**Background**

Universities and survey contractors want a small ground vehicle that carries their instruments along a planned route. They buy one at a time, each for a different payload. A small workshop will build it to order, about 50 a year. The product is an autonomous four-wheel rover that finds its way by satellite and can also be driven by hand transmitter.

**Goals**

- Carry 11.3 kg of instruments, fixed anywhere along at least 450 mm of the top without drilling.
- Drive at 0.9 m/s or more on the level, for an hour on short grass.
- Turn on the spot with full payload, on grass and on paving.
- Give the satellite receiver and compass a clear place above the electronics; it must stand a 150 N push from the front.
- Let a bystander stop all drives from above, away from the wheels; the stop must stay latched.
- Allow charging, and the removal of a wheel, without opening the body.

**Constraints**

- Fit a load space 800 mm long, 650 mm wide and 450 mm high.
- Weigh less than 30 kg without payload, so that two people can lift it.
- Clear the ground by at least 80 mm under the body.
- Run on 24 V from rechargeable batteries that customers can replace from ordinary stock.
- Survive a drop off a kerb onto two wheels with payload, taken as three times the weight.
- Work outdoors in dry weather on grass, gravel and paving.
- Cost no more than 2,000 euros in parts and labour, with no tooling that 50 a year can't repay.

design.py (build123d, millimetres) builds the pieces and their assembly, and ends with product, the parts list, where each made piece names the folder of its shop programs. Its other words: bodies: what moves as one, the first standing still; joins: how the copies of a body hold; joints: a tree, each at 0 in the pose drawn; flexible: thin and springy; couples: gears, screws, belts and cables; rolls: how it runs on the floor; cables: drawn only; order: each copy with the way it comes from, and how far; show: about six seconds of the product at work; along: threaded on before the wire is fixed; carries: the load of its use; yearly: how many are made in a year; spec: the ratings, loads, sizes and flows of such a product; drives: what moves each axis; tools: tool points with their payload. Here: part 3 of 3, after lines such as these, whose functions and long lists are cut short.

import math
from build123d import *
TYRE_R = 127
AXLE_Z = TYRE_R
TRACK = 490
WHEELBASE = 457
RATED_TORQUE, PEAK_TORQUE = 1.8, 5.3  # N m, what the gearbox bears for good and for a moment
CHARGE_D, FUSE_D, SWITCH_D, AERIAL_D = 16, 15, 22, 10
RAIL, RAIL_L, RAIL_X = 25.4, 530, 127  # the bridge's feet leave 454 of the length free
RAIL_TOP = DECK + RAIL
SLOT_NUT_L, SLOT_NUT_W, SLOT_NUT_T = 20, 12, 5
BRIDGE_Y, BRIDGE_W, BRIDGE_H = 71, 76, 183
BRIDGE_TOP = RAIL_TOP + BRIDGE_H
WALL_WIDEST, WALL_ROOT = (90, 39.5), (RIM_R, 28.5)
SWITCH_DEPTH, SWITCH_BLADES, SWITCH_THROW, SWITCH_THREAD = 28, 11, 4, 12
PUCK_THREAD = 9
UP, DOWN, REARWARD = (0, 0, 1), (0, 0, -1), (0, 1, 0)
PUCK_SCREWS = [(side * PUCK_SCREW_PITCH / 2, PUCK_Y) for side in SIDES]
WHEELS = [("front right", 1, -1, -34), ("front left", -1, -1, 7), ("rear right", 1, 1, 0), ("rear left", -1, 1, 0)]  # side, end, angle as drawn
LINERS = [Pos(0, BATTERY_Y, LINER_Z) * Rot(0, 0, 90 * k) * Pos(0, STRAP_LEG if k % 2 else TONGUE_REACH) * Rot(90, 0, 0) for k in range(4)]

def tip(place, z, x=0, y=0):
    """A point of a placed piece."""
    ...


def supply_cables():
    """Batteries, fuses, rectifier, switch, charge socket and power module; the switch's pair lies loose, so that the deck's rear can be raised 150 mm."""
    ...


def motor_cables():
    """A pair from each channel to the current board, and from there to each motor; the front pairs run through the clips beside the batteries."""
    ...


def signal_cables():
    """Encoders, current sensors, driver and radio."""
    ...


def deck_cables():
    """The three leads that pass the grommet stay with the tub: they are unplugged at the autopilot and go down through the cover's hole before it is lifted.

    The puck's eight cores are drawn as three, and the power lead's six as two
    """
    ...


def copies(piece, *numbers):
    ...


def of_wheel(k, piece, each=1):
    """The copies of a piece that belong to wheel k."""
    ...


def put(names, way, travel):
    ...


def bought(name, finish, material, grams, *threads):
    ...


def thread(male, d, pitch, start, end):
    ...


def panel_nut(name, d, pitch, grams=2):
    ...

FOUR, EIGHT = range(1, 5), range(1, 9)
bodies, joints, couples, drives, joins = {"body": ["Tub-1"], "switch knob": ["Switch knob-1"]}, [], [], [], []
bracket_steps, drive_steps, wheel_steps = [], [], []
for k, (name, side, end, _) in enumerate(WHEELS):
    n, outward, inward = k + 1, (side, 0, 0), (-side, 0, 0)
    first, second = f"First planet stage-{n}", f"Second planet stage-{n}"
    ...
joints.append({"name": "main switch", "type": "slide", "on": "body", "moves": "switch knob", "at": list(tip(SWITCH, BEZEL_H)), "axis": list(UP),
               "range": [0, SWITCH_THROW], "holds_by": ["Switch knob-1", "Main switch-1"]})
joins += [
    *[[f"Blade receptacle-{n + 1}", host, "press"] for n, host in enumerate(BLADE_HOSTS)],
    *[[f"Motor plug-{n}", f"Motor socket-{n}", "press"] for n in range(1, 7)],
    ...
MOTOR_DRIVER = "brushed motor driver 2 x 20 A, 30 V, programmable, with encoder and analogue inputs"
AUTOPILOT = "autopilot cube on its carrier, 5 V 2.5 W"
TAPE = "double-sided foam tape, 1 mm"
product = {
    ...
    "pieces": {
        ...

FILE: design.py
        "Charge socket": bought("two-pole panel socket GX16 with female contacts, 10 A", "nickel", "zinc", 12, thread(True, CHARGE_D, 1, (0, 0, 0), (0, 0, -10))),
        "Charge socket nut": panel_nut("panel nut M16 x 1", CHARGE_D, 1),
        "Charge cap": bought("rubber dust cap for a GX16 socket", "black rubber", "rubber EPDM", 2),
        "Telemetry aerial": bought("2.4 GHz dipole whip aerial, right-angled, on an M10 x 1 stem", "black plastic", "TPU", 14, thread(True, AERIAL_D, 1, (0, 0, 0), (0, 0, -10))),
        "Aerial nut": panel_nut("panel nut M10 x 1", AERIAL_D, 1),
        "Driver plate": bought(MOTOR_DRIVER, "aluminium", "aluminium", 26),
        "Driver board": bought(MOTOR_DRIVER, "green plastic", "FR4", 60),
        "Driver case": bought(MOTOR_DRIVER, "black plastic", "ABS", 12),
        "Driver plug": bought("D-sub plug, 15 pins, with side-entry hood and thumbscrews", "grey plastic", "ABS", 24),
        "Power module": bought("power module 30 V 30 A with current sensor and 5.3 V 3 A regulator", "black plastic", "FR4", 25),
        "Telemetry radio": bought("telemetry radio 2.4 GHz on its serial adapter, 5 V 0.7 W", "blue plastic", "FR4", 12),
        "Carrier case": bought(AUTOPILOT, "#26262a plastic", "ABS", 22),
        "Carrier board": bought(AUTOPILOT, "#e6dcb4 plastic", "FR4", 20),
        "Carrier screw": bought(AUTOPILOT, "stainless steel", "stainless steel 304", 0.05),
        "Autopilot cube": bought(AUTOPILOT, "#f54a14 paint", "aluminium", 33),
        "GPS puck": bought("satellite receiver with compass, 5 V 0.5 W, on its foot", "#26262a plastic", "ABS", 55,
                           *[thread(False, 3, 0.5, (x, 0, 0), (x, 0, PUCK_THREAD)) for x, _ in PUCK_SCREWS]),
        "Receiver": bought("six-channel 2.4 GHz hand-control receiver, 5 V", "#1e2024 plastic", "ABS", 13),
        "Receiver aerial": bought("sleeved 2.4 GHz dipole on the receiver's lead", "#26262a plastic", "PVC", 1),
        **{name: bought(TAPE, "dark grey foam", "foam", 1) for name in ("Power module tape", "Radio tape", "Autopilot tape", "Receiver tape")},
        "Blade receptacle": bought("insulated crimp receptacle 6.35 mm, 30 A", "yellow plastic", "PA6", 2),
        "Encoder socket": bought("JST XH header, 4 pins", "white plastic", "PA6", 0.5),
        "Loom socket": bought("JST XH header, 8 pins", "white plastic", "PA6", 1),
        "Encoder plug": bought("JST XH plug, 4 ways", "white plastic", "PA6", 0.5),
        "Loom plug": bought("JST XH plug, 8 ways", "white plastic", "PA6", 1),
        "Deck loom socket": bought("JST XH header, 7 pins", "white plastic", "PA6", 0.9),
        "Deck loom plug": bought("JST XH plug, 7 ways", "white plastic", "PA6", 0.9),
        "Sensor socket": bought("JST XH header, 6 pins", "white plastic", "PA6", 0.8),
        "Sensor plug": bought("JST XH plug, 6 ways", "white plastic", "PA6", 0.8),
        "Motor socket": bought("JST VH header, 2 pins, 10 A", "white plastic", "PA6", 0.6),
        "Motor plug": bought("JST VH plug, 2 ways, 10 A", "white plastic", "PA6", 0.8),
        "Locking plug": bought("JST GH plug", "white plastic", "PA6", 0.3),
        "Servo plug": bought("servo plug, 3 ways", "black plastic", "PA6", 0.5),
        "Servo rail plug": bought("servo plug, 8 x 3 ways", "black plastic", "PA6", 3),
        "Cable clip": bought("self-adhesive cable clip", "white plastic", "PA6", 2),
        "Grommet": bought("slit rubber grommet for three leads in a 25 mm hole", "black rubber", "rubber EPDM", 5),
        "Slot nut": bought("T-slot nut M6 for 10 series rail", "blackened steel", "steel", 6, thread(False, 6, 1, (0, 0, 0), (0, 0, -SLOT_NUT_T))),
        "Wheel washer": bought("lock washer DIN 127 for M8", "zinc steel", "spring steel", 2),
        "Bridge washer": bought("plain washer 6.6 x 16 x 1.6", "zinc steel", "steel", 2),
        "Axle washer": {"bought": "ISO7089 M10", "finish": "blackened steel"},
        "Axle nut": {"bought": "ISO7040 M10", "finish": "blackened steel"},
        "Cover nut": {"bought": "CLINCH M6", "finish": "stainless steel"},  # unplated, as its bracket is welded afterwards
        **{name: {"bought": size, "finish": "zinc steel"} for name, size in {
            "Motor screw": "ISO4762 M4x10", "Housing screw": "ISO7380 M5x16", "Drive screw": "ISO4026 M5x6",
            "Wheel bolt": "ISO4017 M8x20", "Wheel nut": "ISO4032 M8",
            "Cover bolt": "ISO4017 M6x12", "Bridge bolt": "ISO4017 M6x12", "Rail screw": "ISO7380 M6x10", "Puck screw": "ISO7380 M3x10", "Board screw": "ISO7380 M3x10",
            "Mount stud": "STUD M5x15", "Rectifier stud": "STUD M5x20", "Strap stud": "STUD M5x15", "Driver stud": "STUD M3x10", "Standoff": "STANDOFF M3x10",
            "Mount nut": "ISO7040 M5", "Rectifier nut": "ISO7040 M5", "Strap nut": "ISO7040 M5", "Driver nut": "ISO10511 M3"}.items()},
    },
    "bodies": bodies,
    "joins": joins,
    "joints": joints,
    "couples": couples,
    "drives": drives,
    "rolls": {"along": [0, -1, 0], "wheels": [[f"{wheel[0]} wheel", f"Tyre-{k + 1}"] for k, wheel in enumerate(WHEELS)]},
    "tools": [{"on": "Rail-1", "at": [0, 0, RAIL_TOP], "payload_kg": 11.3}],
    "carries": [{"on": ["Rail-1", "Rail-2"], "newtons": 111}],
    # 24 V, 15 A at most: two batteries in series, 20 A fuse, main switch, power module, driver, in 2.5 mm2 wire.
    #   The main switch is the stop button: struck from above, it cuts all drives and latches. There are no brakes or fans: the rover rolls out in half a metre on the level.
    #   One diode of the rectifier bridges the switch toward the batteries, so that they take what the motors feed back while it is open.
    #   The charger comes in by the socket, a 5 A fuse and a second diode, in 1.5 mm2 wire: the socket is dead, and a reversed charger is blocked.
    # Driver channel 1 (20 A, set to 6.6 A) feeds both left motors, channel 2 both right motors, in 0.8 mm2 pairs by way of the current board.
    #   That measures each motor by itself. The driver reads the four sensors each millisecond and cuts a channel back as soon as either of its motors
    #   takes 3.3 A (5.2 N m), or 1.4 A on a minute's average, so a blocked wheel is held to its gearbox's limit even while the other one spins.
    # 5 V, 0.1 A from the driver's D-sub: the current board (24 mA at most) by a six-core cable, the breakout board (9 mA) and the four encoders (15 mA each), each by a four-core cable.
    #   The front encoders go on to the driver's inputs, the rear ones through the deck loom to the autopilot, whose two throttle pulses come back the same way.
    # 5.3 V, 3 A from the power module: autopilot by the six-core lead; from its sockets the puck (flat lead), the receiver (servo lead) and the radio (serial lead).
    "cables": [*supply_cables(), *motor_cables(), *signal_cables(), *deck_cables()],
    "order": [
        {"put": ["Tub-1"]},
        *bracket_steps,
        put([*copies("Strap stud", *FOUR), *copies("Driver stud", *FOUR), *copies("Mount stud", *EIGHT), *copies("Standoff", *EIGHT), "Rectifier stud-1"], DOWN, 25),
        put(["Telemetry aerial-1"], REARWARD, 20),
        put(["Aerial nut-1"], (0, -1, 0), 15),
        *drive_steps,
        put(["Fuse holder-1", "Charge fuse holder-1", "Charge socket-1"], (-1, 0, 0), 60),
        put([*copies("Fuse holder nut", 1, 2), "Charge socket nut-1"], (1, 0, 0), 55),
        put(["Charge cap-1"], (-1, 0, 0), 10),
        {"group": "driver", "steps": [{"put": ["Driver plate-1", "Driver board-1", "Driver case-1"]}, put(["Driver plug-1"], REARWARD, 10)]},
        put(["@driver"], UP, 90),
        put(["Rectifier-1"], UP, 90),
        put([*copies("Driver nut", *FOUR), "Rectifier nut-1"], UP, 30),
        {"group": "breakout", "steps": [{"put": ["Breakout board-1"]}, put([*copies("Encoder socket", *FOUR), "Loom socket-1", "Deck loom socket-1"], UP, 10)]},
        put(["@breakout"], UP, 80),
        {"group": "current", "steps": [{"put": ["Current board-1"]}, put([*copies("Motor socket", *range(1, 7)), "Sensor socket-1"], UP, 10)]},
        put(["@current"], UP, 80),
        put(copies("Board screw", *EIGHT), UP, 20),
        put(["Power module tape-1", "Radio tape-1", "Battery pad-1", *copies("Cable clip", *FOUR)], UP, 80),
        put(["Power module-1", "Telemetry radio-1", "Battery-1"], UP, 80),
        put(["Battery-2"], UP, 80),
        {"group": "strap", "steps": [{"put": ["Battery strap-1"]}, *[put([f"Strap liner-{k + 1}"], tip(place, 1) - tip(place, 0), 20) for k, place in enumerate(LINERS)]]},
        put(["@strap"], UP, 80),
        put(copies("Strap nut", *FOUR), UP, 20),
        put([*copies("Encoder plug", *EIGHT), "Loom plug-1", "Deck loom plug-1", *copies("Locking plug", 4, 5), *copies("Motor plug", *range(1, 7)), "Sensor plug-1"], UP, 20),
        put(copies("Blade receptacle", 11, 12, 13), UP, 20),
        put(copies("Blade receptacle", 5, 6, 7, 8), (1, 0, 0), 10),
        put(copies("Blade receptacle", *FOUR), REARWARD, 10),
        *wheel_steps,
        {"group": "deck", "steps": [
            {"put": ["Cover-1"]},
            put(["Main switch-1", "Switch knob-1"], UP, 45),
            put(["Switch nut-1"], DOWN, 40),
            *[step for k in (0, 1) for step in (
                {"group": f"rail {k + 1}", "steps": [
                    {"put": [f"Rail-{k + 1}"]},
                    *[put([nut], REARWARD, RAIL_L) for nut in (*of_wheel(k, "Slot nut", 3), *copies("Slot nut", 8 + 2 * k, 7 + 2 * k))]]},
                put([f"@rail {k + 1}"], UP, 20))],
            put(copies("Rail screw", *range(1, 7)), DOWN, 15),
            put(["Autopilot tape-1", "Receiver tape-1"], UP, 10),
            put(["Carrier case-1", "Carrier board-1", "Autopilot cube-1", *copies("Carrier screw", *FOUR)], UP, 30),
            put(["Receiver-1", "Receiver aerial-1"], UP, 30),
            put(["Receiver aerial-2"], REARWARD, RAIL_L / 2),
            put(["Servo plug-1"], REARWARD, 20),
            put(["Servo plug-2"], (1, 0, 0), 12),
            {"group": "mast", "steps": [{"put": ["Bridge-1"]}, put(["GPS puck-1"], UP, 10), put(copies("Puck screw", 1, 2), DOWN, 12)]},
            put(["@mast"], UP, 80),
            put(copies("Bridge washer", *FOUR), UP, 10),
            put(copies("Bridge bolt", *FOUR), UP, 20),
            put(["Locking plug-1"], UP, 60),
            put(copies("Blade receptacle", 9, 10), DOWN, 10),  # with the deck resting on its front lip and its rear raised; the three leads' free plugs go up through its hole
        ]},
        put(["@deck"], UP, 60),
        put(copies("Cover bolt", *FOUR), UP, 20),
        put(["Grommet-1"], UP, 10),
        put(copies("Locking plug", 2, 3), UP, 60),
        put(["Servo rail plug-1"], REARWARD, 20),
    ],

    "show": [
        {"move": {"main switch": SWITCH_THROW}, "seconds": 0.4},
        {"move": {"roll": 600}, "seconds": 1.6},
        {"move": {"roll": 1200}, "seconds": 1.6},
        {"move": {"roll": 0}, "seconds": 2.4},
    ],
    "spec": {
        "grams": 22200, "volts": 24, "size": [TRACK + 2 * WALL_WIDEST[1], WHEELBASE + 2 * TYRE_R, 406],
        "loads": [
            {"joint": "front right wheel", "newton_metres": PEAK_TORQUE},
            {"on": "Hub flange-1", "newtons": 500, "way": UP, "at": [TRACK / 2, -WHEELBASE / 2, AXLE_Z]},  # loaded, on two wheels, with a threefold shock
            {"on": "Bridge-1", "newtons": 150, "way": REARWARD, "at": [0, BRIDGE_Y, BRIDGE_TOP]},  # a hand's push
        ],
    },
}
